We keep hearing the same thing from children's rehab clinics: two therapists move a child's legs by hand and are worn out after ten minutes. I'd like us to build a stationary, powered gait trainer. It holds the child upright, trunk and head supported, feet off the floor at every step, and moves both legs through walking, squatting and cycling. Plan on 30 a year. Build cost should stay under €25,000 each, and one-off costs must pay back at that volume.

Children weigh up to 50 kg, with thighs and lower legs of 300 to 360 mm and pelvis widths of 220 to 260 mm. Legs need 25° back to 80° forward at the hip, 90° at the knee and 15° each way at the ankle, at 65°/s for the hip and 90°/s for the others. Allow for a 250 N push at the ball of one foot, 500 N standing on one foot under the body, 500 N near the front edge of the seat and 250 N on the end of one hand grip. Children start seated, no higher than 750 mm from the floor.

It has to be carried through a 900 x 2,000 mm doorway, so under 110 kg, and take no more than 1.1 m of floor front to back in use. It runs from a 230 V socket, with 600 W for everything on board. If someone hits stop or the power fails, the legs must hold still and staff must be able to get the child down. The therapist sets how hard it may push each child, and that limit can't depend on software. Gaps that close behind the hip and knee must stay 25 mm or more, the usual finger limit. Padding should come off for washing.

**Design reasoning**

**What the child asks of the machine**

1. **Load cases.** The child weighs 500 N. About 42 kg rests on the body support; the legs hang in the machine. A 250 N push at the ball of the foot, taken 120 mm ahead of the ankle, needs 250 × 0.12 = 30 N m there. At the hip, with the longest leg, I estimate 42 N m when sitting and 107 N m at toe-off.

**Getting in from the front, with room for two legs**

2. **Two columns.** A single column behind the child would take less floor, but 500 N on one foot, up to 128 mm off centre, would twist its guide with 64 N m. Between guides 735 mm apart, that becomes a couple of 87 N. Two columns also leave the front open. They stand 784 mm wide overall.

3. **A bolted base.** A welded frame needs a jig, and machining afterwards to get parallel guides. At 30 a year, sawn 45 x 90 aluminium profile with laser-cut plates serves the cost aim better. The front feet stand 256 mm ahead of the hip axis, so the child's weight resists tipping when a grip is pushed down.

4. **A lift in each column.** I estimate 55 kg of moving machine; with the child that is 105 × 9.81 = 1,030 N. One 1,500 N actuator could lift it, but from one side it would rack the frame with 1,030 × 0.3675 = 379 N m. Two self-locking actuators carry 515 N each. Four size 15 carriages guide each side. Travel is 320 mm at 16 mm/s, so 20 s.

**Keeping the hips on the drive axis**

5. **A saddle.** An overhead harness lets the pelvis swing away from the joint axes and needs a gantry above the child. Instead, two 12.7 mm 6061 lugs reach forward under a narrow saddle. With 500 N on the hip line, each horn sees 250 × 0.182 = 45.5 N m at its root; its 12.7 x 14.5 mm section gives 102 MPa.

6. **Three hand adjustments.** The mast slides 90 mm to suit pelvis depth, the back moves 80 mm in height, and each hip carrier moves along two 25 mm tubes. One nut per carrier, on an M16 x 1.5 tie rod, sets the width, from 207 to 277 mm between pads.

7. **A seat that gets out of the way.** It swings up for boarding and parks level behind for walking. Two 8 mm index pins at 40 mm radius hold it: 150 N m gives 1.9 kN a pin, or 37 MPa in shear.

**Enough torque in a narrow leg**

8. **One drive for six joints.** A 100 W flat motor drives a size 20 strain wave set through a 2:1 belt. With the motor on the joint axis and no belt, the hip would have only 24 N m rated. With it, the ratio is 320 and 4.4 A × 0.05 × 320 × 0.68 = 47.9 N m, with 114 N m at 10.5 A. Knee and ankle use 240:1, for 35 N m rated.

9. **Plates on both sides of each drive.** Two 6807 bearings carry each link. The outer plates are 6061. The inner ones are 7075, because the stop pins press into them: 114 N m at 30.5 mm is 3.7 kN, and tilting in the 7.5 mm seat raises the edge pressure to about 350 MPa, above 6061's yield.

10. **Sliding links.** Motorised length would add four drives for something set once a session. Thigh and shank run from 300 to 360 mm in 10 mm steps, locked by a 5 mm pin; 500 N gives it 25 MPa in shear.

11. **Hand grips.** The 20 x 2.5 mm alloy steel tube stands 479 mm ahead of its clamp. A load of 250 N gives 120 N m and about 225 MPa.

**Holding still when something fails**

12. **Brakes and a hardware limit.** A spring-applied brake on each motor closes without power. A comparator on each driver cuts the current at the share set on a locking knob. A quarter setting allows about 29 N m at the hip.

13. **Getting down.** A battery unit feeds the lowering after a mains failure. If the controller is dead too, or a stopped leg can't be folded, held buttons release the brakes and lower the lift through relays alone.

14. **Leads.** Two hanging leads cross from the left column to a box on the lift. A 9 mm lead then loops round the front of each hip and knee, away from the closing gaps, and unplugs outside the drives.

**How the pieces are made**

- Profiles and column posts: sawn; side rails and posts are then drilled in jigs, and their cable ways are milled.
- Frame and link plates: laser-cut, with bearing seats, guide slots, length scales and bar seats milled. Bar seats are bored in one set-up to keep their pitch.
- Drive housings: milled from 6061 in two set-ups on a five-axis machine, so pockets open to two faces.
- Caps, hubs and shafts: turned, with related seats in one chucking where possible.
- Covers and cuff shells: printed PA12. Five cover moulds would each serve only 60 covers a year.
- Grips' tubes: bent. Fabric pads and straps: cut flat. Hip pads: milled from closed-cell foam.
- Bought: reducers, motors with brakes, bearings, belts, actuators, guides, supply, battery, connectors and knobs.

**Order of assembly**

1. Lay profiles on the floor pan; fit electrics and column feet.
2. Stand the actuators up with their carriage arms, then add posts with guides and carriages, caps, panels and feet.
3. Ream dowelled pieces together, mark them, and build six drives on the bench.
4. Thread mast cheeks, seat brackets and hip carriers on the tubes, close the frame, and lower it onto the carriage arms.
5. Build each leg downward from the hip.
6. Add grips, cuffs, saddle and back; connect the leads and zero the encoders.
7. Fit the deck last. It comes off alone for service.

**Check against the brief**

- Volume and cost: not costed. The build cost against the €25,000 limit and the payback of one-off costs at 30 a year must be worked out from quotes before release. Shared drives, stock profile, laser-cut plate and no moulds serve the aim.
- Trunk and head: held by the vest and the headrest; fit to be tested.
- Leg lengths: met, 300–360 mm. Pelvis width: met, 207–277 mm.
- Motion: met for each joint alone, hip −30 to 90°, knee 0 to 100°, ankle ±20°; 75°/s at the hip, 100°/s elsewhere. Walking is drawn; the joint paths for squatting and cycling are to be worked out. Missed where they combine: with the hip at −30°, I estimate that the heel meets the parked seat from about 70° of knee; only the controller prevents that. Switches on each hip and knee must cut the drives before that pose, without software; their angles are to be worked out.
- 250 N foot push: ankle met, 30 of 35 N m. Hip estimated at 107 of 114 N m, to be tested, as is the knee against its 85 N m peak, once its load has been worked out. A leg held straight out needs about 57 N m, above rated, so the brake would have to hold that pose; the floor depth rules it out as well.
- 500 N on one foot: to be tested. The hip brake holds 0.4 × 320 = 128 N m, but the reducer's peak is 120 N m, so the foot must stay within 240 mm of the hip line. The knee brake's 96 N m keeps it within 192 mm of the knee. The ankle's drive peaks at 49 N m; a stance on the ball needs 500 × 0.12 = 60 N m, so its brake, also 96 N m, must take that.
- Saddle, seat and grip loads: stresses as above, not yet shown to be safe. The horns' tapped holes, uneven sharing and fatigue must be worked out, and the grip tube's temper set, before release; assembly load test outstanding.
- Boarding height: met, saddle top at 656 mm.
- Feet clear: at the lift's top the longest straight leg clears the deck by 104 mm under its foot plates; I estimate 39 mm in the worst pose, to be tested. Missed lower down, where only the controller keeps the feet off. A switch at the lift's top must cut the leg drives below it, and a second set of switches on each hip and knee must block normal lowering until both legs are folded; their places and angles are to be worked out.
- Doorway: met, 784 mm wide and at most 1,645 mm high with the headrest folded.
- Floor depth: met, about 920 mm over grips and parked seat and 1,020 mm with the longest legs in stride. A long leg held straight out would take about 1,340 mm, so the controller bends the knee before the depth passes 1.1 m. With the hip at 80° and the knee at 90°, the longest leg's toe stands about 610 mm ahead of the columns' front edge and the parked seat ends 440 mm behind it: 610 + 440 = 1,050 mm.
- Mass: about 100 kg by a piece-by-piece estimate, against the 110 kg allowed. To be weighed.
- Power: not shown. The supply gives 24 V × 25 A = 600 W, but two legs at 11 A, six brakes at 0.3 A and the control circuit at its 2 A fuse come to 25.8 A, before the battery charges. The legs' current limit must drop, or the real control and charging draw be worked out; the wall draw adds the supply's losses.
- Stop, power failure and push limit: provided in hardware, to be tested.
- Finger gaps: met, at least 25 mm between the covers and the links. At the shortest thigh setting about 31 mm remains under the hip's cover at the mechanical stop, 1.5° past the controlled limit, and about 30 mm between the inner plates of thigh and shank, deep in the slot behind the knee. A 290 mm setting, with inner plates 10 mm longer, would leave only 23 and 11 mm there.
- Washing: met. All pads come off their hook-and-loop tape. Bonded to their arms, the two hip pads could not be washed; their closed-cell foam doesn't soak up water, so they need no covers.

Other trade-offs: dowelled pieces stay marked sets. The stop pins' 0.02 mm press fit is smaller than its likely scatter and needs trials, from which the holes' tolerance must be set before release. The junction box is bought with a cord grip inside for each of its five leads, so that a pull doesn't reach the terminals.

**Not yet in the model below**

- The switches that the check calls for on hips, knees and lift; each holds up release.

design.py (build123d, millimetres) builds the pieces and their assembly, and ends with product, the parts list, where each made piece names the folder of its shop programs. Its other words: bodies: what moves as one, the first standing still; joins: how the copies of a body hold; joints: a tree, each at 0 in the pose drawn; stops: copies that meet at the end of a range; couples: gears, screws, belts and cables; cables: drawn only; order: each copy with the way it comes from, and how far; show: about six seconds of the product at work; bends: pressed aside as the other moves; seat: steadied by a rider; carries: the load of its use; yearly: how many are made in a year; spec: the ratings, loads, sizes and flows of such a product; drives: what moves each axis; tools: tool points with their payload; tolerances: datums, sizes and fits that matter, by piece. Part 1 of 6:

FILE: design.py
"""Stationary gait trainer for children: a two-column lift carries two powered leg orthoses, a seat and a backrest."""
import functools
import math
from collections import defaultdict
from contextlib import contextmanager

from build123d import *

# x runs to the child's left, y to the rear from the columns' front edge; u is the distance from the middle plane.

# Stock plate
T2, T3, T5, T6, T8, T10, T13, T19 = 1.9, 3.04, 4.76, 6.35, 7.94, 9.53, 12.7, 19.05
PITCH = {2: 0.4, 3: 0.5, 4: 0.7, 5: 0.8, 6: 1, 8: 1.25, 10: 1.5, 12: 1.75, 16: 1.5}
TIGHT = 0.02  # holes for dowels and pressed outer rings are this much under size
BOND = 0.02  # play of a bearing ring that is set with retaining compound
CLEAR = {2: 2.4, 3: 3.4, 4: 4.5, 5: 5.5, 6: 6.6, 8: 9, 12: 13}

# Base
PROFILE_W, PROFILE_H = 45, 90
SLOT_W, SLOT_LIP, SLOT_ROOM, SLOT_DEEP = 8, 4.5, 14.5, 12.2  # slot 8 of the 40 and 45 series
SIDE_SLOTS = (-22.5, 0, 22.5)
HALF_W = 390
RAIL_U = HALF_W - PROFILE_W / 2
INNER_U = HALF_W - PROFILE_W
RAIL_Y0, RAIL_Y1 = -406, 270
BASE_Z = 45
BASE_TOP = BASE_Z + PROFILE_H
BASE_MID = BASE_Z + PROFILE_H / 2
DECK_TOP = BASE_TOP + T5
DECK_Y0, DECK_Y1 = -233, 318
CROSS_Y = (DECK_Y0 + PROFILE_W / 2, RAIL_Y1 - PROFILE_W / 2)
FOOT_Y = (-374, 290)
FOOT_D, FOOT_H, FOOT_STUD = 55, 18, 55
NOTCH_Y, NOTCH_L, NOTCH_DEEP = 205, 44, 20  # cable way from the column to the room under the deck
DUCT_U, DUCT_W = RAIL_U - 2, 32
TAB_U, TAB_SCREW_U, SEAM = 285, 300, 0.5  # each column stands on a plate that ties rail and cross member, so the deck lifts out
DECK_SCREWS = [(x, CROSS_Y[0]) for x in (-RAIL_U, -185, 0, 185, RAIL_U)] + [(x, -33) for x in (-RAIL_U, RAIL_U)] + [(x, CROSS_Y[1]) for x in (-185, 0, 185)]
PAN_SCREWS = [(x, y) for x in (-300, 0, 300) for y in CROSS_Y] + [(x, y) for x in (-RAIL_U, RAIL_U) for y in (CROSS_Y[0], -100)]
SUPPLY_AT, SUPPLY_SIZE = (-150, 110), (225, 124, 41)
SUPPLY_HOLES = [(x, y) for x in (-75, 75) for y in (-25, 25)]
BATTERY_AT, BATTERY_SIZE = (-150, -100), (170, 90, 50)
BATTERY_HOLES = [(-60, 0), (60, 0)]
MAIN_AT, MAIN_SIZE, MAIN_LIFT = (170, 105), (200, 130), 8
MAIN_HOLES = [(x, y) for x in (-95, 0, 95) for y in (-60, 0, 60)]
MAIN_PLUGS = {"supply": (-88, -35), "mains watch": (-88, 16), "legs": (62, -46), "shunt": (84, -22), "right lift": (86, 14), "left lift": (86, 40), "right Hall": (45, 14), "left Hall": (45, 40),
              "right stop": (-82, 56), "left stop": (-66, 56), "right light": (-52, 56), "left light": (-42, 56), "bus": (-22, 56), "console": (16, 56), "link": (-88, 34)}
PEG_AT, PEG_D = (5.3, -5.6), 1.8  # of the legs' Mega-Fit header
RESCUE_AT, RESCUE_SIZE = (17, 140), (96, 76)
RESCUE_HOLES = [(x, y) for x in (-43, 43) for y in (-33, 33)]
RESCUE_PLUGS = {"battery": (-41, -18), "controls": (-18, 32), "link": (4, 32), "remote": (18, 32), "right bridge": (11.5, 0), "left bridge": (39.5, 0), "right lift": (-2, -22), "left lift": (26, -22)}
EARTH_AT, DECK_EARTH_AT = (-300, 150), (-300, 95)
SHUNT_AT, SHUNT_SIZE, SHUNT_HOLES = (295, -70), (41, 94, 35), [(0, -35), (0, 35)]
BOARD_T = 1.6

# Columns
COLUMN_D, COLUMN_TOP = 265, 1050
POST_T, POST_INSET = 15, 3
POST_TOP = COLUMN_TOP - T3
POST_Y = (POST_INSET + POST_T / 2, COLUMN_D - POST_INSET - POST_T / 2)
PANEL_SCREW_Z = (170, 450, 730, 1010)
HANDLE_Z, HANDLE_PITCH = 945, 140
HANDLE_L, HANDLE_W, HANDLE_H, HANDLE_ROOM, HANDLE_BLEND = 170, 28, (27, 38), (23, 110), 5  # its height at the ends and in the middle; the room for the hand
INLET_Z, INLET_CUT, INLET_PITCH = 215, (27.5, 47.5), 58  # IEC 60320 C14 with switch and fuse
STOP_Y = 222
# On the left column's cap, in holes of 22.3 to IEC 60947-5-1: the place, and the travel in degrees or mm
CONTROLS = {"Limit knob": (84, (0, 270)), "Mode switch": (118, (-45, 45)), "Release button": (152, (0, 3)), "Lowering button": (186, (0, 3))}
CONTROL_D, CONTROL_HOLE, CONTROL_BEZEL, CONTROL_DEEP = 22, 22.3, (29.6, 5), 32
LIGHT_Z, LIGHT_HOLE = (287, 860), (36, 250)
GROMMET_D, BRUSH_T, BRUSH_GAP = 8, 1.2, 6.4  # the gap between the rows is less than a child's finger
OUTLETS = [(200, 400), (200, 440)]  # sockets: on the left for the two hanging leads, on the right for the console
PLUG_D, PLUG_L = 20, 55  # of a mated plug, from the panel
# The two hanging leads are bound together where they pass under the seat's swing: their diameters, their plane, and points and headings as (x, z). The ties are left off
HANGING_D, HANGING_Y, HANGING_LOOP = (9, 6), 285, [((-118, 500), (0.6, -1)), ((-20, 428), (1, -0.25)), ((150, 428), (1, 0))]
GROOVE_Z, GROOVE_W, GROOVE_DEEP, GROOVE_RAMP = (485, 998), 6.5, 5, 24  # the leads from the cap lie in the posts, under the outer panel
GUIDE_Z0, GUIDE_L, GUIDE_PITCH, GUIDE_H = 485, 525, 60, 28  # profile rail size 15
GUIDE_SCREW_Z = [GUIDE_Z0 + 22.5 + k * GUIDE_PITCH for k in range(9)]
BLOCK_Z, BLOCK_PITCH = (790, 905), 26
CHEEK_Y = (POST_INSET + POST_T + GUIDE_H, COLUMN_D - POST_INSET - POST_T - GUIDE_H - T13)
CHEEK_Z, CHEEK_SCREW_Z, CHEEK_LEAD_IN = (760, 932), (820, 850, 880), (2, 12)  # at the top of the stroke they stay 24 under the stop button's tabs
LIFT_RANGE, FINGER_GAP = (-260, 60), 25  # at the top no pose of the longest legs reaches the deck
CLEAT, CLEAT_Z = (12, 20, 15), (300, 1038)
ACTUATOR_Y = COLUMN_D / 2
YOKE_W, YOKE_H, YOKE_SCREW = 40, 30, 12
LOWER_PIN_Z, UPPER_PIN_Z = DECK_TOP + YOKE_H / 2, 867
ANCHOR_L, ANCHOR_SCREW = 70, 25

# Lift frame, as (y, z)
LIFT_U = 341
LIFT_OUTLINE = [(35, 810), (240, 810), (240, 1065), (232, 1080), (35, 1080), (16, 1052), (16, 1000), (35, 975)]
TUBE_D, TUBE_WALL, TUBES = 25, 4, [(205, 1025), (205, 925)]
TIE_D, TIE = 16, (145, 962)  # M16 x 1.5 all along: the width nuts run on it
# A block on each lift plate lengthens the tubes' seats to a diameter; a screw passes through each tube's end, and two nuts hold the tie rod
TUBE_BLOCK_REAR, TUBE_BLOCK_SCREWS = 225, [(y, z) for y in (184, 214) for z in (951, 999)]
TUBE_BLOCK_OUTLINE = [(TUBE_BLOCK_REAR, 905), (TUBE_BLOCK_REAR, 1045), (174, 1045), (174, 992), (129, 978), (129, 946), (174, 932), (174, 905)]
TIE_NUT_ROOM, LIFT_WINDOW = 36, [(53, 897), (114, 897), (114, 985), (53, 985)]  # both stay under the column's top
BAR_UNDER, BAR_LEAD_IN, BAR_FREE = 0.05, (0.4, 2), 0.1  # ground bars are so much under size; the plates between the lift plates are bored so much over
WIDTH_NUT, WIDTH_NECK_D, CIRCLIP = (40, 14), 22, (21, 1.2)  # DIN 471 22 x 1.2
SEAT_ROD_D, SEAT_ROD = 20, (120, 872)
JUNCTION, JUNCTION_SIZE, JUNCTION_PITCH = (130, 832), (90, 38, 32), 70
MAST_REAR, MAST_FRONT, MAST_LOW, MAST_SLOT = 346, 160, 1042, (266, 56, 16)
PELVIS_Y, PELVIS_Z, PELVIS_SIZE, PELVIS_SCREW_Z, PELVIS_PAD_T = 65, 992, (200, 116), (1000, 1038), 20
LUG_Y, LUG_Z, LUG_BOLT_Y = 100, (988, 1050), 91
# The lugs reach down and forward, just over the raised seat, and carry the saddle that takes the child's weight
HORN_Z, HORN_TIP, HORN_ROOT, HORN_R = (883.5, 898), -96, 76, 12
LUG_OUTLINE = [(PELVIS_Y, LUG_Z[1]), (PELVIS_Y, LUG_Z[0]), (HORN_ROOT, 970), (HORN_ROOT, HORN_Z[1]), (HORN_TIP, HORN_Z[1]), (HORN_TIP, 890), (-70, HORN_Z[0]), (80, HORN_Z[0]), (LUG_Y, 905), (LUG_Y, LUG_Z[1])]
SADDLE_EDGE, SADDLE_SCREW_Y, SADDLE_PAD_T, SADDLE_LAP = [(20, -115), (24, -60), (48, -5), (48, 34)], (-62, 10), 15, 3  # its edge as (u, y)
MAST_OUTLINE = [(PELVIS_Y, LUG_Z[0]), (LUG_Y, LUG_Z[0]), (120, MAST_LOW), (326, MAST_LOW), (MAST_REAR, 1075), (MAST_REAR, 1290), (310, 1302), (272, 1324), (190, 1318), (MAST_FRONT, 1300),
                (MAST_FRONT, 1210), (115, 1165), (115, 1085), (85, LUG_Z[1]), (PELVIS_Y, LUG_Z[1])]
MAST_WINDOWS = [(300, 1192, 40), (261, 1143, 52), (150, 1136, 46)]
SLOT_COVER_Y, SLOT_COVER_Z, SLOT_COVER_SCREWS = (228, 324), (1216, 1282), [(311, 1227), (311, 1270)]
# The mast slides between its cheeks, to bring the child's hip joint onto the drives' axis: the pelvis pad then stands 158 to 68 behind it
MAST_TRAVEL, MAST_GAP, MAST_PIN_D, MAST_PIN_Y, MAST_PIN_Z = 90, 13, 12, (175, 255), 1075
MAST_CHEEK_REAR = 240
MAST_CHEEK_OUTLINE = [(102, 1000), (170, 1000), (170, 895), (MAST_CHEEK_REAR, 895), (MAST_CHEEK_REAR, 1040), (275, 1052), (275, 1108), (80, 1108), (65, 1095), (65, 1054), (102, 1054)]
MAST_BOLTS, MAST_WASHER = [(140, 1020), (205, 975)], (8.4, 24, 2)
WING_U, WING_TILT, WING_LAP, WING_R, WING_L = 102, 14, 32, 15, 270
BELT_WEB, BELT_R, BELT_TAIL = 38, 6, 130
EAR_U, EAR_Z, BELT_SCREW, BELT_CLAMP_H = 124, (1008, 1048), 10, 30  # each half of the belt is bolted behind an ear of the pelvis plate

# Seat
BRACKET_U, BRACKET_OUTLINE = 104, [(100, 852), (185, 852), (230, 900), (230, 1047), (180, 1047), (165, 985), (125, 985), (100, 900)]
SEAT_ARM_U = BRACKET_U + T13 + 0.3
SEAT_HANG, SEAT_SWING = 17, 107
SEAT_PARK = -70  # a third index hole holds it level to the rear
SEAT_COLLAR = (32, 10)
SEAT_SIZE, SEAT_START, SEAT_SCREWS = (270, 195, 10), 122, (150, 280)
SEAT_LOCK_R, SEAT_STOP_R = 40, 22
SEAT_SWITCH_R, SEAT_SWITCH_ANGLE, SEAT_SWITCH = 85, 15, (6.5, 30)  # it sees the arm of the parked seat
BRACKET_WINDOW, CLIP_Z, CLIP_BORE, CLIP_WALL, CLIP_REACH = ((195, 975), 40), 990, 13, 1.2, 13  # a clip on each bracket keeps the leads above the parked seat

# Backrest and headrest
SLEEVE_Z, SLEEVE_H, SLEEVE_W, SLEEVE_REAR = 1256, 38, 50, 205
SLEEVE_SCREWS = [(175, SLEEVE_Z + 11), (194, SLEEVE_Z - 11)]
BACK_POST_Y, BACK_TRAVEL = 90, 40
BACK_BLOCK_Z = (SLEEVE_Z - SLEEVE_H / 2 - BACK_TRAVEL - T19, SLEEVE_Z + SLEEVE_H / 2 + BACK_TRAVEL)
BACK_Y, BACK_W, BACK_Z, BACK_SCREW = 60, 90, (1105, 1345), 15
BACK_POST_TOP, BACK_POST_WALL = 1460, 4
POST_FLAT, POST_FLAT_L = 0.8, 2 * BACK_TRAVEL + 16  # the handwheel bears on it, so the back cannot twist
VEST_Z, VEST_H, VEST_R, VEST_SIDE, PAD_T, WEB_T = 1188, 180, 70, 65, 10, 2
VEST_STRAP_Z = (1228, 1135)
BUCKLE_L = 78
KEEPER_H, KEEPER_ARC = 76, 32
COLLAR_Z = 1386
MOUNT_Z, MOUNT_W, MOUNT_Y = 1420, 40, (62, 140)
HEAD_PIVOT, HEAD_STOP_R, HEAD_SWING = (122, 1446), 15, 90
HEAD_Y, HEAD_Z, HEAD_W, HEAD_SCREW = 195, 1477, 64, 18
HEAD_FLAT, HEAD_R = 42, 28
HEAD_LOOP_R, HEAD_ARM_END, HEAD_BAND_Z, CHIN_SCREW = 52, 235, 1467, (167, 1462)

# Hip carrier and handlebar
LEG_U = 194  # middle plane of a leg
HIP = (-118, 972)
WIDTH_TRAVEL = (-15, 20)
HIP_PLATE_TOP, HIP_PLATE_LOW, HIP_PLATE_REAR = 1052, 896, 235
HIP_NOSE_T, HIP_SLOT_T = 88, 97  # plate and cover end a finger's gap from the forks at full extension
HIP_SCREW_T, HIP_DOWEL_T, PAD_ARM_T = (115, 150, 190), (130, 170), 97
GUIDE_BLOCK_Y, GUIDE_BLOCK_SCREWS, GUIDE_BLOCK_DOWELS = 178, [(205, 955), (205, 995)], [(187, 950), (223, 1000)]
BUSH_D, BUSH_L, COLLAR_L = 28, 15, 12  # wrapped bushes, in H7 seats
BAR_D, BAR_U, BAR_Z, BAR_Y, BAR_RISE, BAR_R, BAR_FRONT = 20, 176, 1074, (206, -176), 18, 80, 286
BAR_BORES, BAR_RANGE, BAR_PIN_D = (20.06, 20.24), (-184, 0), 5  # clamp and guide; a cross pin behind the guide and one ahead of the clamp end its travel
CLAMP_EAR_Z, CLAMP_SLIT, LEVER_Z, LEVER_TILT = 1040, 1.5, 1050, 20
GRIP_D, GRIP_L, GRIP_BACK = 32, 262, 6  # so much of the tube's end stays bare
CLAMP_Y, CLAMP_SCREW_Z = (15.5, 178), (958, 998)
HIP_PAD_D, HIP_PAD_T, HIP_PAD_AHEAD = 112, 38, 10
HIP_PAD_SEAM_Z, HIP_PAD_SEAM = (8, 18), 1.5

# Legs. A drive has t along its link toward the body, b across the link, and w outward along the joint axis.
LINK_L, LINK_TRAVEL, LINK_STEP = 300, 60, 10
THIGH_LEAN, SHANK_LEAN, FOOT_LEAN = 20, -23, -13
CHILD_KG, LEG_KG = 50, 4  # the child, and the mass at a tread that loads hip and knee as its leg of 8 kg does
RANGES = {"hip": (-30, 90), "knee": (0, 100), "ankle": (-20, 20)}  # at its stop the thigh is still over 25 from the handlebar
DRUM_R, HOUSING_L, LID_W = 37, 206, 17
FACE_W = LID_W + T6
CAVITY_T, CAVITY_B, CAVITY_R, MOTOR_ROOM_T = (40, 198), 28, 8.5, 104
LEDGE_W, LEDGE_B, FLOOR_W, MOTOR_FLOOR_W = -12, 19, -15, -18.5
SPLINE_D, SPLINE_H, SPLINE_PCD, SPLINE_W = 70, 7.5, 62, 12  # strain wave cup set size 20
DRUM_TOP_W, CUP_ROOM_D = SPLINE_W + 3.5, 53  # housing and cap each centre on half of the circular spline
CUP_PCD, CUP_PILOT, CUP_BOSS, CUP_W, WAVE_TOP_W = 24, 16, (32, 3), SPLINE_W - 21.5, SPLINE_W + 12
MAIN_BEARING, INPUT_BEARING = (35, 47, 7), (8, 16, 5)  # 6807 and 688
HUB_JOURNAL_D, INPUT_JOURNAL_D, INPUT_END_D = 35.01, 8.006, 7.99  # k5, k5 and h6
INPUT_SEAT_D = INPUT_BEARING[1] + BOND  # retaining compound holds the outer rings against the wave generator's thrust
BEARING_W, INPUT_W, SHOULDER_D, INNER_SHOULDER_D = -18.5, 26, 44, 38
CUP_ROOM_W, STOP_DEEP = BEARING_W + MAIN_BEARING[2] + 1.2, 4
FORK_W = 24  # inner faces of the fork plates
HUB_D, HUB_PILOT, HUB_PCD, HUB_RECESS_D = 44, 16, 29, 52
SMALL_TEETH, LARGE_TEETH, BELT_TEETH, BELT_PITCH = 20, 40, 80, 3  # HTD 3M
# For each joint: the reducer's ratio, its rated and peak N m, and the amperes at which the driver's comparator trips with the limit knob full up
GEARING = {"hip": (160, 52, 120, 10.5), "knee": (120, 52, 113, 10.5), "ankle": (120, 52, 113, 6)}
MOTOR_AMPS, MOTOR_NM_PER_AMP, MOTOR_RPM, EFFICIENCY = 4.4, 0.05, 4000, 0.68
PULLEY_HUB_L, PULLEY_L, PULLEY_FLANGE, SHIM_T = 7.5, 20.2, 1.2, 0.5
PULLEY_MID = (PULLEY_HUB_L + PULLEY_L) / 2
CAP_END_W = INPUT_W + 2 * INPUT_BEARING[2]
BELT_W = CAP_END_W + SHIM_T + PULLEY_L - PULLEY_MID
BELT_SPAN = BELT_PITCH * (BELT_TEETH - (SMALL_TEETH + LARGE_TEETH) / 2) / 2
MOTOR_T = BELT_SPAN - (BELT_PITCH * (LARGE_TEETH - SMALL_TEETH) / math.tau) ** 2 / (2 * BELT_SPAN)
MOTOR_D, MOTOR_L, MOTOR_PCD = 50, 29, 32
MOTOR_SHIFT, MOTOR_SUNK = 1, 2  # the motor slides in slots to tighten the belt
BRAKE_D, BRAKE_L, BRAKE_FLOOR_W = 39, 9, -21.5  # on the motor's back
READER_T, READER_SCREWS = 31.5, (-5, 5)
STOP_R, STOP_ARC, STOP_PIN_D, STOP_HEAD, STOP_PLAY = 30.5, 76, 8, (9, 3.5), 0.3
# Two pins a joint, in degrees forward of the link; they end each range 1.5 degrees past the controller
STOP_PINS = {"hip": (75, 45), "knee": (75, 25), "ankle": (55, -55)}
KEY_T, KEY_L, KEY_B, KEY_SUNK, KEY_SCREW = 170, 60, 16, 1, 20
LINER_T, LINER_R, SHOE_W, SLOT_B = 0.5, 25, FORK_W + T8 + 0.6, KEY_B + 0.05
LOCK_T, LOCK_B = 188, 20
LID_SCREWS = [(t, b) for t in (68, 135, 182) for b in (-32.5, 32.5)]
LID_DOWELS = [(110, -32.5), (157, 32.5)]
DRIVER_T, DRIVER_SIZE = 148, (84, 54)
DRIVER_HOLES = [(t, b) for t in (-38, 38) for b in (-23, 23)]
DRIVER_PLUGS = {"in": (36.5, 6.5), "on": (36.5, -6.5), "motor": (-35.5, 0), "encoder": (-23, -22), "Hall": (-23, 22), "bus in": (27, 22), "bus on": (27, -22), "brake": (-10, -22), "gauge": (-12.3, 22), "length": (-2.7, 22)}
PORT_T, PORT_W, GLAND_H = 52, -5, 12
ELBOW_H, ELBOW_L, ELBOW_ANGLE, PLUG_KEY = 20, 18, 45, (8.5, 2)  # a leg's plug: from the wall to its bend, on to its end, and its key's reach and width
# A magnet in the inner fork runs along a sensor in the next housing, which tells the controller the link's length
MAGNET_S, MAGNET, SENSOR_B, SENSOR_SIZE, SENSOR_PLAY, SENSOR_LEAD_T = 176, (5, 5), 14.5, (94, 8, 3), 0.2, 192
GAUGE_SIZE = (12, 8, 0.6)  # a strain gauge bridge on the wall behind each cuff block reads the force in the cuff
LEAD_LOOPS = ((((-54, 90, 6), (-1, -0.6)), ((-34, 88, -16), (-1, -1.45))), (((-16, 114, -5), (-1, 0)), ((-45, 96, -5), (-1, -2))))  # hip, knee: a point and heading on each side
COVER_SCREW_T, COVER_SCREW_W = (85, 172), (8, -16)
BLOCK_T, BLOCK_W, BLOCK_SIZE = 110, -3, (32, 36)
BLOCK_SCREWS = [(t, w) for t in (-11, 11) for w in (-9, 5)]
ROD_B, ROD_D, ROD_W, BLOCK_FRONT = 53, 12, (-54, 20), 64
ROD_FLAT, ROD_SCREW_W = 5, -12  # from its axis to the flat that the thumb screw bears on
FORK_R, FORK_L, SPACER_S, SPACER_B = 36.5, 230, 68, (20, 30.5)
SPACER_T, SPACER_R = 18, 6  # the thigh's spacer is a bar with two screws at each end, and keeps its plates square to each other
# Behind the knee the covers' slots, and the forks' ends in them, stay a finger's gap from the fork that swings in
KNEE_SLOT_T, OUTER_FORK_L, FORK_TIP_B = 72, 225, 12
COVER_B, COVER_WALL, COVER_TOP, COVER_SPLIT = 40.2, 3, 210, -3
COVER_EDGE = 10
SEAM_W, SEAM_DEEP, LINK_SEAM_T, HIP_SEAM_T = 1, 0.6, 118, 128
FLUTE_W, FLUTE_WIDE, COVER_NOTCH = (17, -23), 2.5, (9, 24)  # a flute along the front of each half of a link's cover, and the notch at its top
# Crests of the covers, as (t, w); each runs 5 past the cover's end
LINK_COVER = [(-45, 56), (-10, 63), (20, 67.5), (55, 73), (76, 73), (92, 66), (103, 55), (115, 45), (132, 41), (155, 40.8), (185, 40.8), (COVER_TOP + 5, 40.8)]
HIP_COVER = [(-45, 56), (-10, 62), (25, 64), (60, 64), (84, 62.5), (100, 55), (116, 46), (135, 42.5), (160, 42), (185, 42), (COVER_TOP, 42)]
INNER_COVER_W, INNER_COVER_T = -38.8, 12
# Cuffs: outside radius of the pad, its height, the widths of strap and shell, and the centre as (t, b, w) from the rod
THIGH_CUFF = (64, 86, 50, 70, (20, 16, -115.5))
CALF_CUFF = (48, 56, 38, 50, (-24, 10, -99.5))
SHELL_ARC, SHELL_T, LUG_D, STRAP_SCREW_ARC = 130, 10, 24, 52
STRAP_BAR, STRAP_SCREW_Z, STRAP_SEAT = (48, 12), (-11, 11), (7, 11)  # two bars clamp a strap to its shell; their screws' seats: how far outside the pad, and how wide
CUFF_OPENING, TAB_ARC = 55, 180  # a cuff opens so far behind its inner side; its tab closes it on girths to 450 at the thigh and 310 at the calf
# Foot, as (forward, down) from the ankle
TOE_ROLLER, MID_ROLLER, HEEL_SCREW, ROLLER_D = (98, 52), (58, 30), (-18, 30), (28, 24)
SOLE, TREAD_W, TREAD_F, TREAD_WALL, TOE_TAB = 50, 108, (-75, 165), 30, 30
TREAD_T, EYELET_D, EYELET_FLANGE = T5, 9, 1.5  # an eyelet lets a screw clamp through the webbing
FOOT_STRAP_TILT = 42

UP, DOWN, REAR, AHEAD, LEFT = Vector(0, 0, 1), Vector(0, 0, -1), Vector(0, 1, 0), Vector(0, -1, 0), Vector(1, 0, 0)
LOW = (Align.CENTER, Align.CENTER, Align.MIN)
SIDES = {"right": -1, "left": 1}


def polar(r, degrees, about=(0, 0)):
    return about[0] + r * math.cos(math.radians(degrees)), about[1] + r * math.sin(math.radians(degrees))


def circle_of(pcd, count, first=0):
    return [polar(pcd / 2, first + 360 * k / count) for k in range(count)]


def shifted(points, by):
    return [(x + by[0], y + by[1]) for x, y in points]


# Details: base
POST_SPOTS = [(s * RAIL_U, y) for s in (-1, 1) for y in POST_Y]
UNIT_SCREWS = shifted(SUPPLY_HOLES, SUPPLY_AT) + shifted(BATTERY_HOLES, BATTERY_AT) + shifted(SHUNT_HOLES, SHUNT_AT)
TAB_SCREWS = [(s * TAB_SCREW_U, CROSS_Y[1]) for s in (-1, 1)]
ANCHOR_SPOTS = [(s * RAIL_U, ACTUATOR_Y + k * ANCHOR_SCREW) for s in (-1, 1) for k in (-1, 1)]

# Details: columns
BLOCK_HOLES = [(a * BLOCK_PITCH / 2, b * BLOCK_PITCH / 2) for a in (-1, 1) for b in (-1, 1)]
SLOT_Z = (CHEEK_Z[0] + LIFT_RANGE[0] - FINGER_GAP, CHEEK_Z[1] + LIFT_RANGE[1] + FINGER_GAP)
CLEAT_X = (PROFILE_W - CLEAT[0]) / 2
YOKE_L = CHEEK_Y[1] - CHEEK_Y[0] - T13

# Details: lift frame, seat, backrest
SEAT_LOCK, SEAT_STOP, SEAT_SWITCH_AT = polar(SEAT_LOCK_R, 0, SEAT_ROD), polar(SEAT_STOP_R, 30, SEAT_ROD), polar(SEAT_SWITCH_R, SEAT_SWITCH_ANGLE, SEAT_ROD)
SWITCH_SCREW_WAY = Vector(*polar(1, -45))
BRACKET_SET_SCREWS = [(SEAT_ROD, SEAT_ROD_D, (SEAT_ROD[0], BRACKET_OUTLINE[0][1]), AHEAD), *[(tube, TUBE_D, (BRACKET_OUTLINE[2][0], tube[1]), LEFT) for tube in TUBES]]
LUG_BOLTS = [(LUG_BOLT_Y, z) for z in PELVIS_SCREW_Z]
SADDLE_SCREWS = [(s * T13, y) for s in (-1, 1) for y in SADDLE_SCREW_Y]
TUBE_BLOCK_U = LIFT_U - T10 - T19
CLIP_AT = (BRACKET_U + T13 / 2, BRACKET_OUTLINE[2][0], CLIP_Z)
MAST_KNOB = (sum(MAST_PIN_Y) / 2, MAST_PIN_Z)
BELT_SCREWS = [(s * WING_U + k * BELT_SCREW, EAR_Z[0] + BELT_CLAMP_H / 2) for s in (-1, 1) for k in (-1, 1)]
WING_BEND = (PELVIS_Y - T5 - PELVIS_PAD_T + WING_R, PELVIS_Z + PELVIS_SIZE[1] / 2)  # centre, as (y, z)
BELT_BEND_Y = PELVIS_Y + WEB_T + BELT_R - WING_BEND[0]  # the strap's bend from the wing's, so that the strap lies under the wing
BELT_BEND_Z = (WING_R - WEB_T - BELT_R) / math.cos(math.radians(WING_TILT)) + BELT_BEND_Y * math.tan(math.radians(WING_TILT))
HEAD_STOP = polar(HEAD_STOP_R, -90, HEAD_PIVOT)
# Strips: half the path from the middle, thickness, width, radius of the ends' corners
HEAD_SHELL = ([HEAD_FLAT, (45, HEAD_R + PAD_T), 14], T3, HEAD_W - 8, 10)
HEAD_PAD = ([HEAD_FLAT, (82, HEAD_R), 30], PAD_T, HEAD_W, 26)
BELT_WING = ([WING_LAP, (90 - WING_TILT, WING_R), WING_L], PAD_T, 70, 25, (1,))
BELT_STRAP = ([WING_BEND[1] + BELT_BEND_Z - EAR_Z[0], (90 - WING_TILT, BELT_R), WING_L - Vector(BELT_BEND_Y, BELT_BEND_Z).dot(Vector(*polar(1, WING_TILT))), (-180, PAD_T / 2), BELT_TAIL], WEB_T, BELT_WEB, 3, (1,))
BELT_HOLES = [(BELT_CLAMP_H / 2, k * BELT_SCREW) for k in (-1, 1)]
CROWN_STRAP = ([95, (100, 28), 60], WEB_T, 25, 5, (1,))
CROWN_Z, CROWN_TURN = 1380, 35
HEAD_BAND = ([36, (90, HEAD_LOOP_R), 13, (90, HEAD_LOOP_R), 35], WEB_T, 38, 0)
BROW_BAND = ([36, (90, HEAD_LOOP_R - WEB_T), 13, (90, HEAD_LOOP_R - WEB_T), 35], WEB_T, 38, 0)
VEST = ([BACK_W / 2, (90, VEST_R), VEST_SIDE, (90, VEST_R), BACK_W / 2 - 1], PAD_T, VEST_H, 25)
VEST_STRAP = ([BACK_W / 2, (90, VEST_R + PAD_T), VEST_SIDE + T5, (90, VEST_R + PAD_T), BACK_W / 2 - BUCKLE_L / 2 + 20], WEB_T, 50, 0)
FOOT_STRAP_R = (TREAD_W - 2 * TREAD_T - 2 * WEB_T) / 2 - 3
FOOT_STRAP_LEG, FOOT_STRAP_TOP = 40, 6
FOOT_STRAP = ([FOOT_STRAP_LEG, (90, FOOT_STRAP_R), FOOT_STRAP_TOP, (30, FOOT_STRAP_R), 3], WEB_T, 38, 0, (1,))
FOOT_FLAP = ([FOOT_STRAP_LEG + WEB_T, (90, FOOT_STRAP_R), FOOT_STRAP_TOP, (60, FOOT_STRAP_R + WEB_T), 3], WEB_T, 38, 0, (1,))
FOOT_STRAP_HOLE, FOOT_STRAP_CORNER = 12, 17  # at the bolted end
HEAD_SCREWS = [(s * (MOUNT_W + T8) / 2, k * HEAD_SCREW) for s in (-1, 1) for k in (-1, 1)]
HEAD_BAND_DROP = 9  # from its screws to its middle
HEAD_BAND_HOLES = [(s * (MOUNT_W + T8) / 2, -HEAD_BAND_DROP) for s in (-1, 1)]
# Hoops: inside radius, thickness, width, angle
THIGH_PAD = (THIGH_CUFF[0] - PAD_T, PAD_T, THIGH_CUFF[1], 356)
CALF_PAD = (CALF_CUFF[0] - PAD_T, PAD_T, CALF_CUFF[1], 356)
THIGH_STRAP = (THIGH_CUFF[0], WEB_T, THIGH_CUFF[2], 356)
CALF_STRAP = (CALF_CUFF[0], WEB_T, CALF_CUFF[2], 356)
THIGH_TAB = (THIGH_CUFF[0] + WEB_T, WEB_T, THIGH_CUFF[2], TAB_ARC)
CALF_TAB = (CALF_CUFF[0] + WEB_T, WEB_T, CALF_CUFF[2], TAB_ARC)
STRAP_KEEPER = (VEST_R + PAD_T + WEB_T, WEB_T, KEEPER_H, KEEPER_ARC)
STRAP_ANGLES = [CUFF_OPENING + k * STRAP_SCREW_ARC for k in (-1, 1)]
STRAP_HOLES = [(angle, z) for angle in STRAP_ANGLES for z in STRAP_SCREW_Z]
CHIN_TOP, CHIN_END = (172, HEAD_Z - 4), (124, 1345)

# Details: hip carrier and handlebar
GROUND_D = TUBE_D - BAR_UNDER
PLATE_IN_U = LEG_U - FACE_W - T10  # inner face of the inner hip plate
CLAMP_LEG, CLAMP_R = 21, 18
BAR_WALL = 2.5
BAR_PIN_Y = (CLAMP_Y[1] + (T19 + BAR_PIN_D) / 2, CLAMP_Y[0] - (T19 + BAR_PIN_D) / 2 + BAR_RANGE[0])
WIDTH_GROOVE_Z = WIDTH_NUT[1] + T10 + 0.1
BAR_KNEE = polar(BAR_R, -90 - BAR_RISE, (BAR_Y[1], BAR_Z + BAR_R))  # where the bend ends
BAR_TIP = polar(BAR_FRONT, 180 - BAR_RISE, BAR_KNEE)
HIP_PAD_EDGE = 12

# Details: drive cartridge
KEY_SCREWS = [(KEY_T + k * KEY_SCREW, 0) for k in (-1, 1)]
SPLINE_SCREWS, CUP_SCREWS = circle_of(SPLINE_PCD, 16), circle_of(CUP_PCD, 8)
HUB_SCREWS, HUB_DOWELS = circle_of(HUB_PCD, 4, 22.5), circle_of(HUB_PCD, 4, 67.5)  # the dowels carry the torque
MOTOR_SCREWS = shifted(circle_of(MOTOR_PCD, 3, 60), (MOTOR_T, 0))
READER_W = -18
SENSOR_T, SENSOR_W = LINK_L - MAGNET_S + LINK_TRAVEL / 2, SENSOR_SIZE[2] + SENSOR_PLAY - FACE_W

# Details: links and feet
KEY_S = LINK_L - KEY_T
SPACER_HOLES = [(-SPACER_S, s * b) for s in (-1, 1) for b in SPACER_B]
OUTER_SLOT_END, INNER_SLOT_END = FORK_L + KEY_B, KEY_S + KEY_L / 2 + LINK_TRAVEL
TICKS = [-(LINK_L - COVER_TOP) + LINK_STEP - k * LINK_STEP for k in range(LINK_TRAVEL // LINK_STEP + 2)]
TICK_B, TICK_L, TICK_W, TICK_DEEP = 12.5, 6, 0.8, 0.3
GUIDE_CAP, LOCK_CAP = 3, 5
TREAD_WALL_F = (HEEL_SCREW[0] - 22, MID_ROLLER[0] + 22)
TREAD_BEND_R = 7.5
TREAD_PATH = [TREAD_W / 2 - TREAD_T - TREAD_BEND_R, (90, TREAD_BEND_R), TREAD_WALL - TREAD_BEND_R]
TREAD_WALL_R, TOE_TAB_R, BEND_CLEAR = 8, 5, 3
TOE_PATH, TOE_TAB_W, TOE_SCREW = [2 * BEND_CLEAR, (90, TREAD_BEND_R), TOE_TAB - TREAD_T - TREAD_BEND_R], 24, 21
TOE_FACE = TREAD_F[1] + BEND_CLEAR + TREAD_T + TREAD_BEND_R

# Details: bought parts
EMERGENCY_STOP_D = 16  # threaded body in the hole
EMERGENCY_STOP_COLLAR = 20  # collar diameter
EMERGENCY_STOP_COLLAR_H = 5  # collar height
EMERGENCY_STOP_HEAD = 30  # mushroom head diameter
EMERGENCY_STOP_HEAD_H = 14  # head height
EMERGENCY_STOP_RISE = 27  # head's top above the panel, without a key
EMERGENCY_STOP_TRAVEL = 4  # travel to the latch
EMERGENCY_STOP_KEY_D = 0  # lock barrel in the head, 0 for twist release
EMERGENCY_STOP_PANEL = 2  # panel thickness that it is drawn for
EMERGENCY_STOP_MAX_PANEL = 3.5  # thickest panel
EMERGENCY_STOP_NUT = 20  # fixing ring diameter
EMERGENCY_STOP_NUT_H = 4  # fixing ring height
EMERGENCY_STOP_DEEP = 28  # depth behind the panel's front, without solder tabs
EMERGENCY_STOP_BLOCK_W = 8.8  # width of one contact block
EMERGENCY_STOP_BLOCK_L = 17.8  # length of the contact blocks
EMERGENCY_STOP_BLOCKS = 2  # contact blocks side by side
EMERGENCY_STOP_SCREW = 0  # head of a terminal screw, turned from behind (0: solder tabs)
EMERGENCY_STOP_TERM_W = 2.8  # solder tab's width (0: screw terminals)
EMERGENCY_STOP_TERM_T = 0.5  # solder tab's thickness
EMERGENCY_STOP_TERM_L = 6  # solder tab's length
SCREW_KINDS = {"Cap screw": "ISO4762", "Button screw": "ISO7380", "Sunk screw": "ISO10642", "Set screw": "ISO4026"}
CAP_HEAD = {2: (3.8, 1.5), 3: (5.5, 2.5), 4: (7, 3), 5: (8.5, 4), 6: (10, 5), 8: (13, 6)}  # head, key
BUTTON_HEAD = {3: (5.7, 2), 4: (7.6, 2.5), 5: (9.5, 3), 6: (10.5, 4), 8: (14, 5)}
# name in the standard, thread, across flats, height of the hexagon, whole height
NUTS = {"Nut M4": ("ISO4032 M4", 4, 7, 3.2, 3.2), "Lock nut M5": ("ISO7040 M5", 5, 8, 4.7, 6.2), "Lock nut M6": ("ISO7040 M6", 6, 10, 5.2, 7), "Thin nut M12": ("ISO4035 M12", 12, 18, 6, 6),
        "Thin nut M16": ("ISO4035 M16x1.5", 16, 24, 8, 8)}
ACTUATOR_L = UPPER_PIN_Z - LOWER_PIN_Z
PIN_TRAVEL = 6
STUD_L = MAST_REAR + 3 - BACK_POST_Y - TUBE_D / 2 + POST_FLAT
WAVE_HUB_D, WAVE_SCREW_Z = 21, 9.7
PULLEYS = {SMALL_TEETH: (6, 14, 23, 3, 3), LARGE_TEETH: (8, 28, 42, 5, 8)}  # bore, hub, flange, set screw and its length


# ---------------------------------------------------------------- features
def facing(point, out):
    """A place whose z points along out."""
    return Plane(origin=point, z_dir=out).location


def level(points, z):
    return [(*p, z) for p in points]


def hole(kind, d, depth, points, out=UP, through=False, sink=0):
    """Holes in the face that looks along out. kind: drilled, tapped (depth is the thread's), reamed, or a flat-bottomed seat. sink: the mouth's diameter."""
    r, core = d / 2, (d - PITCH[d]) / 2 if kind == "tapped" else d / 2
    mouth = [(sink / 2, 0), (r, r - sink / 2)] if sink else [(r, 0)]
    if through or kind == "seat":
        end = [(r, -depth), (0, -depth)]
    elif kind == "tapped":
        floor = depth + 2 * PITCH[d]
        end = [(r, -depth), (core, -depth), (core, -floor), (0, -floor - 0.6 * core)]
    else:
        end = [(r, -depth), (0, -depth - 0.6 * r)]
    tool = Solid.revolve(Face(Wire.make_polygon([(x, 0, z) for x, z in [(0, 0), *mouth, *end]])), 360, Axis.Z)
    with Locations(*[facing(p, out) for p in points]):
        add(tool, mode=Mode.SUBTRACT)


def groove(d, z0, z1):
    """Round the z axis, down to the diameter d."""
    add(ring(d, 2 * d, z0, z1), mode=Mode.SUBTRACT)


def bolt_holes(size, depth, points, out=UP, sunk=False):
    """ISO 273 clearance holes, countersunk for ISO 10642 heads if sunk."""
    hole("drilled", CLEAR[size], depth, points, out, True, 2.24 * size * sunk)


def outline(points, radius=0):
    """A polygon with rounded corners."""
    if sum(a[0] * b[1] - a[1] * b[0] for a, b in zip(points, points[1:] + points[:1])) < 0:
        points = points[::-1]
    with BuildSketch(mode=Mode.PRIVATE) as shape:
        Polygon(*points, align=None)
        if radius:
            fillet(shape.vertices(), radius)
    return shape.sketch


def arc_slot(r, start, sweep, width, about=(0, 0)):
    with BuildSketch(mode=Mode.PRIVATE) as shape:
        SlotArc(Edge.make_three_point_arc(*[polar(r, start + sweep * k / 2, about) for k in range(3)]), width)
    return shape.sketch


def turned(points):
    """A body of revolution about z from its (r, z) half section."""
    return Solid.revolve(Face(Wire.make_polygon([(r, 0, z) for r, z in points])), 360, Axis.Z)


def ring(bore, d, z0, z1):
    return turned([(bore / 2, z0), (d / 2, z0), (d / 2, z1), (bore / 2, z1)])


def bar_section(d, z0, z1, edge=0.5, bore=0):
    return [(bore / 2, z0), (d / 2 - edge, z0), (d / 2, z0 + edge), (d / 2, z1 - edge), (d / 2 - edge, z1), (bore / 2, z1)]


def band(path, t, width, corner=0, sides=(-1, 1)):
    """A strip, width along y, that folds up alike on these sides of x = 0. path: lengths and (angle, inside radius) in turn; a negative angle folds down."""
    at, heading, under, over = (0, 0), 0, [], []
    for step in path:
        lift = lambda p, a: polar(t, a + 90, p)
        if isinstance(step, tuple):
            angle, reach = step[0], step[1] + t if step[0] > 0 else -step[1]
            centre = polar(reach, heading + 90, at)
            for edges, r in ((under, reach), (over, reach - t)):
                edges.append([polar(r, heading - 90 + angle * k / 2, centre) for k in range(3)])
            at, heading = under[-1][-1], heading + angle
        else:
            end = polar(step, heading, at)
            under.append([at, end])
            over.append([lift(at, heading), lift(end, heading)])
            at = end
    runs = [[(s * x, z) for x, z in run] for s in sides for run in under[1:] + over[1:] + [[under[-1][-1], over[-1][-1]]]]
    start = min(*sides, 0) * path[0]
    runs += [[(start, z), (path[0], z)] for z in (0, t)] + [[(0, 0), (0, t)]] * (start == 0)
    edges = [(Edge.make_line if len(run) == 2 else Edge.make_three_point_arc)(*[(x, -width / 2, z) for x, z in run]) for run in runs]
    strip = Solid.extrude(Face(Wire.combine(edges)[0]), (0, width, 0))
    if corner:
        tip = polar(t / 2, heading + 90, at)
        strip = strip.fillet(corner, [e for e in strip.edges() if abs(e.length - t) < 1e-3 and math.dist((abs(e.center().X), e.center().Z), tip) < 1e-3])
    return strip


def hoop(r, t, width, angle):
    """A strip rolled to the inside radius r about z, centred on +x."""
    section = Face(Wire.make_polygon([(r, 0, -width / 2), (r + t, 0, -width / 2), (r + t, 0, width / 2), (r, 0, width / 2)]))
    return Solid.revolve(section.rotate(Axis.Z, -angle / 2), angle, Axis.Z)


def cover_body(crest, low, wall=0):
    """A cover's outside, or with wall the room in it: a round nose about the joint, and a crest that flows along the link."""
    half, top = COVER_B - wall, crest[-1][0] - 5 - wall
    line = Edge.make_spline([(t, 0, w) for t, w in crest])
    points = [line @ (k / 40) + (line % (k / 40)).cross(AHEAD) * wall for k in range(41)]
    ridge = Edge.make_spline(points) if wall else line
    side = Face(Wire([ridge, *Wire.make_polygon([ridge @ 1, (points[-1].X, 0, low), (points[0].X, 0, low), ridge @ 0], close=False).edges()]))
    plan = Face(Wire([Edge.make_three_point_arc((0, half), (-half, 0), (0, -half)), *Wire.make_polygon([(0, -half), (top, -half), (top, half), (0, half)], close=False).edges()]))
    body = (Solid.extrude(side.moved(Pos(0, -50)), (0, 100, 0)) & Solid.extrude(plan.moved(Pos(0, 0, -50)), (0, 0, 150))).solid()
    return body.fillet(COVER_EDGE - wall, [e for e in body.edges() if min(v.Z for v in e.vertices()) > low + 1 and e.center().X < top - 1])


def cover_seams(crest, low, *strips):
    """Fine grooves in a cover's skin, within these strips, each given as ranges of t and b."""
    skin = cover_body(crest, low - 1, -SEAM_DEEP) - cover_body(crest, low - 2, SEAM_DEEP)
    for t, b in strips:
        add(skin & Solid.make_box(t[1] - t[0], b[1] - b[0], 150).moved(Pos(t[0], b[0], -50)), mode=Mode.SUBTRACT)


def cut_box(t, b, w):
    with Locations((sum(t) / 2, sum(b) / 2, sum(w) / 2)):
        Box(abs(t[1] - t[0]), abs(b[1] - b[0]), abs(w[1] - w[0]), mode=Mode.SUBTRACT)


# ---------------------------------------------------------------- base
@functools.cache
def profile_section():
    slot = outline([(x * s, y) for s, run in ((1, 1), (-1, -1)) for x, y in [(SLOT_W / 2, 1), (SLOT_W / 2, -SLOT_LIP), (SLOT_ROOM / 2, -SLOT_LIP), (SLOT_ROOM / 2, -9), (4.5, -SLOT_DEEP)][::run]])
    with BuildSketch() as section:
        RectangleRounded(PROFILE_W, PROFILE_H, 2)
        with Locations(*[Pos(0, s * PROFILE_H / 2) * Rot(0, 0, 90 - 90 * s) for s in (-1, 1)], *[Pos(s * PROFILE_W / 2, z) * Rot(0, 0, -90 * s) for s in (-1, 1) for z in SIDE_SLOTS]):
            add(slot, mode=Mode.SUBTRACT)
        with GridLocations(30, 75, 2, 2):
            RectangleRounded(10, 10, 1, mode=Mode.SUBTRACT)
        with GridLocations(30, SIDE_SLOTS[2], 2, 2):
            RectangleRounded(10, 4, 1, mode=Mode.SUBTRACT)
        RectangleRounded(16, 41, 2, mode=Mode.SUBTRACT)
    return section.sketch


def make_side_rail():
    """Along z from the front end; y is up."""
    with BuildPart() as rail:
        extrude(profile_section(), RAIL_Y1 - RAIL_Y0)
        with Locations((0, PROFILE_H / 2, NOTCH_Y - RAIL_Y0)):
            Box(PROFILE_W, 2 * NOTCH_DEEP, NOTCH_L, mode=Mode.SUBTRACT)
        hole("drilled", 10, PROFILE_H, [(0, PROFILE_H / 2, y - RAIL_Y0) for y in POST_Y], REAR, True)
        hole("tapped", 12, 31, [(0, -PROFILE_H / 2, FOOT_Y[0] - RAIL_Y0)], AHEAD, True)
    return rail.part


def make_cross_member():
    with BuildPart() as member:
        extrude(profile_section(), 2 * INNER_U)
    return member.part

def make_deck():
    inner, tab_y = INNER_U - T2 - SEAM, RAIL_Y1 - PROFILE_W - SEAM
    edge = [(HALF_W, DECK_Y0), (HALF_W, -SEAM), (inner, -SEAM), (inner, tab_y), (TAB_U - SEAM, tab_y), (TAB_U - SEAM, DECK_Y1)]
    with BuildPart() as deck:
        with BuildSketch() as plan:
            Polygon(*[(s * u, y) for s in (1, -1) for u, y in edge[::s]], align=None)
            fillet(plan.vertices().group_by(Axis.Y)[0], 15)
        extrude(amount=T5)
        bolt_holes(5, T5, level(DECK_SCREWS, T5), sunk=True)
        bolt_holes(4, T5, [(*DECK_EARTH_AT, T5)], sunk=True)
    return deck.part


def make_column_foot():
    """x is u."""
    inner, tab_y = INNER_U - T2, RAIL_Y1 - PROFILE_W
    with BuildPart() as foot:
        with BuildSketch() as plan:
            Polygon((inner, 0), (HALF_W, 0), (HALF_W, RAIL_Y1), (INNER_U, RAIL_Y1), (INNER_U, DECK_Y1), (TAB_U, DECK_Y1), (TAB_U, tab_y), (inner, tab_y), align=None)
            fillet(plan.vertices().group_by(Axis.Y)[-1].sort_by(Axis.X)[-1], 15)
            with Locations((DUCT_U, NOTCH_Y)):
                RectangleRounded(DUCT_W, NOTCH_L, 4, mode=Mode.SUBTRACT)
        extrude(amount=T5)
        for size, spots in ((8, POST_SPOTS), (6, ANCHOR_SPOTS), (5, TAB_SCREWS)):
            bolt_holes(size, T5, [(x, y, T5) for x, y in spots if x > 0])
    return foot.part


def make_floor_pan():
    edge = HALF_W - 5
    with BuildPart() as pan:
        with BuildSketch():
            add(outline([(s * u, y) for s in (1, -1) for u, y in [(edge, DECK_Y0 + 5), (edge, FOOT_Y[1] + 16), (INNER_U - 5, FOOT_Y[1] + 16), (INNER_U - 35, RAIL_Y1 - 5)][::s]], 10))
            with Locations((SUPPLY_AT[0], -12), (MAIN_AT[0], -12), (MAIN_AT[0], -110)):  # vents
                with GridLocations(12, 0, 16, 1):
                    SlotOverall(60, 6, rotation=90, mode=Mode.SUBTRACT)
        extrude(amount=T5)
        bolt_holes(6, T5, level(PAN_SCREWS, T5))
        bolt_holes(8, T5, level(POST_SPOTS, T5))
        bolt_holes(12, T5, [(s * RAIL_U, FOOT_Y[1], T5) for s in (-1, 1)])
        bolt_holes(4, T5, level(UNIT_SCREWS + [EARTH_AT], T5))
        hole("tapped", 3, T5, level(shifted(MAIN_HOLES, MAIN_AT) + shifted(RESCUE_HOLES, RESCUE_AT), T5), through=True)
    return pan.part


def board(size, holes, pegs=()):
    with BuildPart() as card:
        with BuildSketch():
            RectangleRounded(*size, 2)
            for spots, d in ((holes, 3.2), (pegs, PEG_D)):
                for centre in spots:
                    with Locations(centre):
                        Circle(d / 2, mode=Mode.SUBTRACT)
        extrude(amount=BOARD_T)
    return card.part


def make_main_board():
    return board(MAIN_SIZE, MAIN_HOLES, shifted([PEG_AT], MAIN_PLUGS["legs"]))


def make_rescue_board():
    return board(RESCUE_SIZE, RESCUE_HOLES)


def make_driver_board():
    return board(DRIVER_SIZE, DRIVER_HOLES)


# ---------------------------------------------------------------- columns
def lead_groove():
    """As (y, z) on a post's flank; both ends run out through the rail's face."""
    with BuildLine(mode=Mode.PRIVATE) as path:
        FilletPolyline((POST_T, GROOVE_Z[0] - GROOVE_RAMP), (0, GROOVE_Z[0]), (0, GROOVE_Z[1]), (POST_T, GROOVE_Z[1] + GROOVE_RAMP), radius=20)
    with BuildSketch(mode=Mode.PRIVATE) as shape:
        SlotArc(path.wire(), GROOVE_W)
    return shape.sketch


def post(handle=False, inlet=False, grooved=True, hand=1):
    """Along z, at its height in the product; the rail lies on +y, and the inner panel on the side x = hand."""
    with BuildPart() as bar:
        with Locations((0, 0, DECK_TOP)):
            Box(PROFILE_W, POST_T, POST_TOP - DECK_TOP, align=LOW)
        if inlet:
            with BuildSketch(Plane.XZ):
                with Locations((0, INLET_Z)):
                    RectangleRounded(INLET_CUT[0] + 2, INLET_CUT[1] + 2, 3.5)
            extrude(amount=POST_T, both=True, mode=Mode.SUBTRACT)
            hole("tapped", 3, 8, [(0, -POST_T / 2, INLET_Z + k * INLET_PITCH / 2) for k in (-1, 1)], AHEAD)
        hole("tapped", 8, 22, [(0, 0, DECK_TOP)], DOWN)
        hole("tapped", 5, 12, [(0, 0, POST_TOP)])
        hole("tapped", 4, 10, [(0, POST_T / 2, z) for z in GUIDE_SCREW_Z], REAR)
        hole("tapped", 4, 10, [(hand * PROFILE_W / 2, 0, z) for z in PANEL_SCREW_Z], LEFT * hand)
        bolt_holes(4, POST_T, [(-hand * CLEAT_X, -POST_T / 2, z) for z in CLEAT_Z], AHEAD)
        if handle:
            hole("tapped", 6, 10, [(0, -POST_T / 2, HANDLE_Z + k * HANDLE_PITCH / 2) for k in (-1, 1)], AHEAD)
        if grooved:
            with BuildSketch(Plane.YZ.offset(-hand * PROFILE_W / 2)):
                add(lead_groove())
            extrude(amount=GROOVE_DEEP, both=True, mode=Mode.SUBTRACT)
    return bar.part


def make_right_front_post():
    return post(handle=True, grooved=False)


def make_left_front_post():
    return post(handle=True, hand=-1)


def make_right_rear_post():
    return post(inlet=True, hand=-1)


def make_left_rear_post():
    return post()


def make_outer_panel():
    with BuildPart() as panel:
        with BuildSketch() as side:
            Polygon((0, BASE_Z), (COLUMN_D, BASE_Z), (COLUMN_D, COLUMN_TOP), (0, COLUMN_TOP), align=None)
            fillet(side.vertices().group_by(Axis.Y)[-1], 8)
        extrude(amount=T2)
    return panel.part


def make_panel_cleat():
    with BuildPart() as cleat:
        Box(*CLEAT, align=(Align.CENTER, Align.MIN, Align.CENTER))
        hole("tapped", 4, 12, [(0, 0, 0)], AHEAD)
    return cleat.part


def make_inner_panel():
    with BuildPart() as panel:
        with BuildSketch():
            add(outline([(0, DECK_TOP), (COLUMN_D, DECK_TOP), (COLUMN_D, COLUMN_TOP), (0, COLUMN_TOP)], 3))
            with Locations(*[(y + T13 / 2, sum(SLOT_Z) / 2) for y in CHEEK_Y]):
                RectangleRounded(T13 + 3, SLOT_Z[1] - SLOT_Z[0], 2, mode=Mode.SUBTRACT)
            with Locations(*OUTLETS):
                Circle(8.1, mode=Mode.SUBTRACT)
            with Locations(LIGHT_HOLE):
                Circle(GROMMET_D / 2, mode=Mode.SUBTRACT)
            with Locations(*[(y, z) for y in POST_Y for z in PANEL_SCREW_Z]):
                Circle(CLEAR[4] / 2, mode=Mode.SUBTRACT)
        extrude(amount=T2)
    return panel.part


def column_cap(controls=()):
    with BuildPart() as cap:
        with BuildSketch():
            add(outline([(s * PROFILE_W / 2, y) for s in (1, -1) for y in (POST_INSET, COLUMN_D - POST_INSET)[::s]], 2))
            with Locations((0, STOP_Y)):
                Circle(8.1, mode=Mode.SUBTRACT)
            for y, _ in controls:
                with Locations((0, y)):
                    Circle(CONTROL_HOLE / 2, mode=Mode.SUBTRACT)
        extrude(amount=T3)
        bolt_holes(5, T3, [(0, y, T3) for y in POST_Y])
    return cap.part


def make_column_cap():
    return column_cap()


def make_control_cap():
    return column_cap(CONTROLS.values())


def make_carriage_cheek():
    """x is u from the rail's middle, y the height. The lift plate comes down past a lead-in and stands on a ledge."""
    inner, ledge, (low, top) = LIFT_U - RAIL_U, LIFT_OUTLINE[0][1], CHEEK_Z
    with BuildPart() as cheek:
        with BuildSketch():
            add(outline([(inner - T10, low), (19, low), (19, top), (inner + CHEEK_LEAD_IN[0], top), (inner, top - CHEEK_LEAD_IN[1]), (inner, ledge), (inner - T10, ledge)], 1.5))
            with Locations((inner, ledge)):
                Circle(2.5, mode=Mode.SUBTRACT)
        extrude(amount=T13)
        bolt_holes(4, T13, [(x, z + dz, T13) for z in BLOCK_Z for x, dz in BLOCK_HOLES])
        bolt_holes(6, T13, [(k * YOKE_SCREW, UPPER_PIN_Z, T13) for k in (-1, 1)])
        hole("tapped", 6, 14, [(inner, z, T13 / 2) for z in CHEEK_SCREW_Z], -LEFT)
    return cheek.part


def pin_block(length):
    """A bar along y that takes an actuator's eye and its pin."""
    Box(YOKE_W, length, YOKE_H)
    hole("drilled", 20.5, YOKE_H, [(0, 0, YOKE_H / 2)], through=True)
    hole("reamed", 8 - TIGHT, YOKE_W, [(YOKE_W / 2, 0, 0)], LEFT, True, 9)


def make_lift_yoke():
    with BuildPart() as yoke:
        pin_block(YOKE_L)
        for s in (-1, 1):
            hole("tapped", 6, 14, [(k * YOKE_SCREW, s * YOKE_L / 2, 0) for k in (-1, 1)], REAR * s)
    return yoke.part


def make_actuator_anchor():
    with BuildPart() as anchor:
        pin_block(ANCHOR_L)
        bolt_holes(6, YOKE_H, [(0, k * ANCHOR_SCREW, YOKE_H / 2) for k in (-1, 1)], sunk=True)
    return anchor.part


# ---------------------------------------------------------------- lift frame, seat, backrest
def set_screw_hole(size, t, centre, d, start, out):
    """In a plate's edge, from start to the hole of diameter d about centre."""
    hole("tapped", size, math.dist(start, centre) - d / 2 + 2, [(*start, t / 2)], out, True)


def bar_seats(d, t, spots):
    """Bored through a plate in one set-up, so that all plates have the same pitch."""
    hole("seat", d, t, level(spots, t), through=True, sink=d + 1)


def make_lift_plate():
    with BuildPart() as plate:
        with BuildSketch():
            add(outline(LIFT_OUTLINE, 4))
            add(outline(LIFT_WINDOW, 10), mode=Mode.SUBTRACT)
            with Locations(TIE):
                Circle(TIE_NUT_ROOM / 2, mode=Mode.SUBTRACT)
        extrude(amount=T10)
        bolt_holes(6, T10, [(y + T13 / 2, z, T10) for y in CHEEK_Y for z in CHEEK_SCREW_Z])
        hole("tapped", 4, T10, [(JUNCTION[0] + k * JUNCTION_PITCH / 2, JUNCTION[1], T10) for k in (-1, 1)], through=True)
        for tube in TUBES:
            set_screw_hole(6, T10, tube, TUBE_D, (LIFT_OUTLINE[1][0], tube[1]), LEFT)
        hole("tapped", 6, T10, level(TUBE_BLOCK_SCREWS, T10), through=True)
        bar_seats(TUBE_D, T10, TUBES)
        bar_seats(SEAT_ROD_D + 2 * BAR_FREE, T10, [SEAT_ROD])
    return plate.part


def make_tube_block():
    with BuildPart() as block:
        with BuildSketch():
            add(outline(TUBE_BLOCK_OUTLINE, 8))
        extrude(amount=T19)
        bolt_holes(6, T19, level(TUBE_BLOCK_SCREWS, T19))
        hole("drilled", TIE_D + 1, T19, [(*TIE, T19)], through=True)
        for y, z in TUBES:
            bolt_holes(6, TUBE_BLOCK_REAR - y - TUBE_D / 2 + 2, [(TUBE_BLOCK_REAR, z, T19 / 2)], LEFT)
            hole("tapped", 6, 11, [(y - TUBE_D / 2 + 1, z, T19 / 2)], LEFT)
        bar_seats(TUBE_D, T19, TUBES)
    return block.part


def cross_bar(d, wall=0, cross_holes=()):
    r, bore, end, (rise, run) = (d - BAR_UNDER) / 2, d / 2 - wall if wall else 0, LIFT_U - 0.5, BAR_LEAD_IN
    with BuildPart() as bar:
        add(turned([(bore, -end), (r - rise, -end), (r, run - end), (r, end - run), (r - rise, end), (bore, end)]))
        for z in cross_holes:
            bolt_holes(6, 2 * r, [(r, 0, z)], LEFT)
    return bar.part


def make_guide_tube():
    return cross_bar(TUBE_D, TUBE_WALL, [s * (TUBE_BLOCK_U + T19 / 2) for s in (-1, 1)])


def make_tie_rod():
    return make_round(bar_section(TIE_D, 0.5 - LIFT_U, LIFT_U - 0.5, 1))
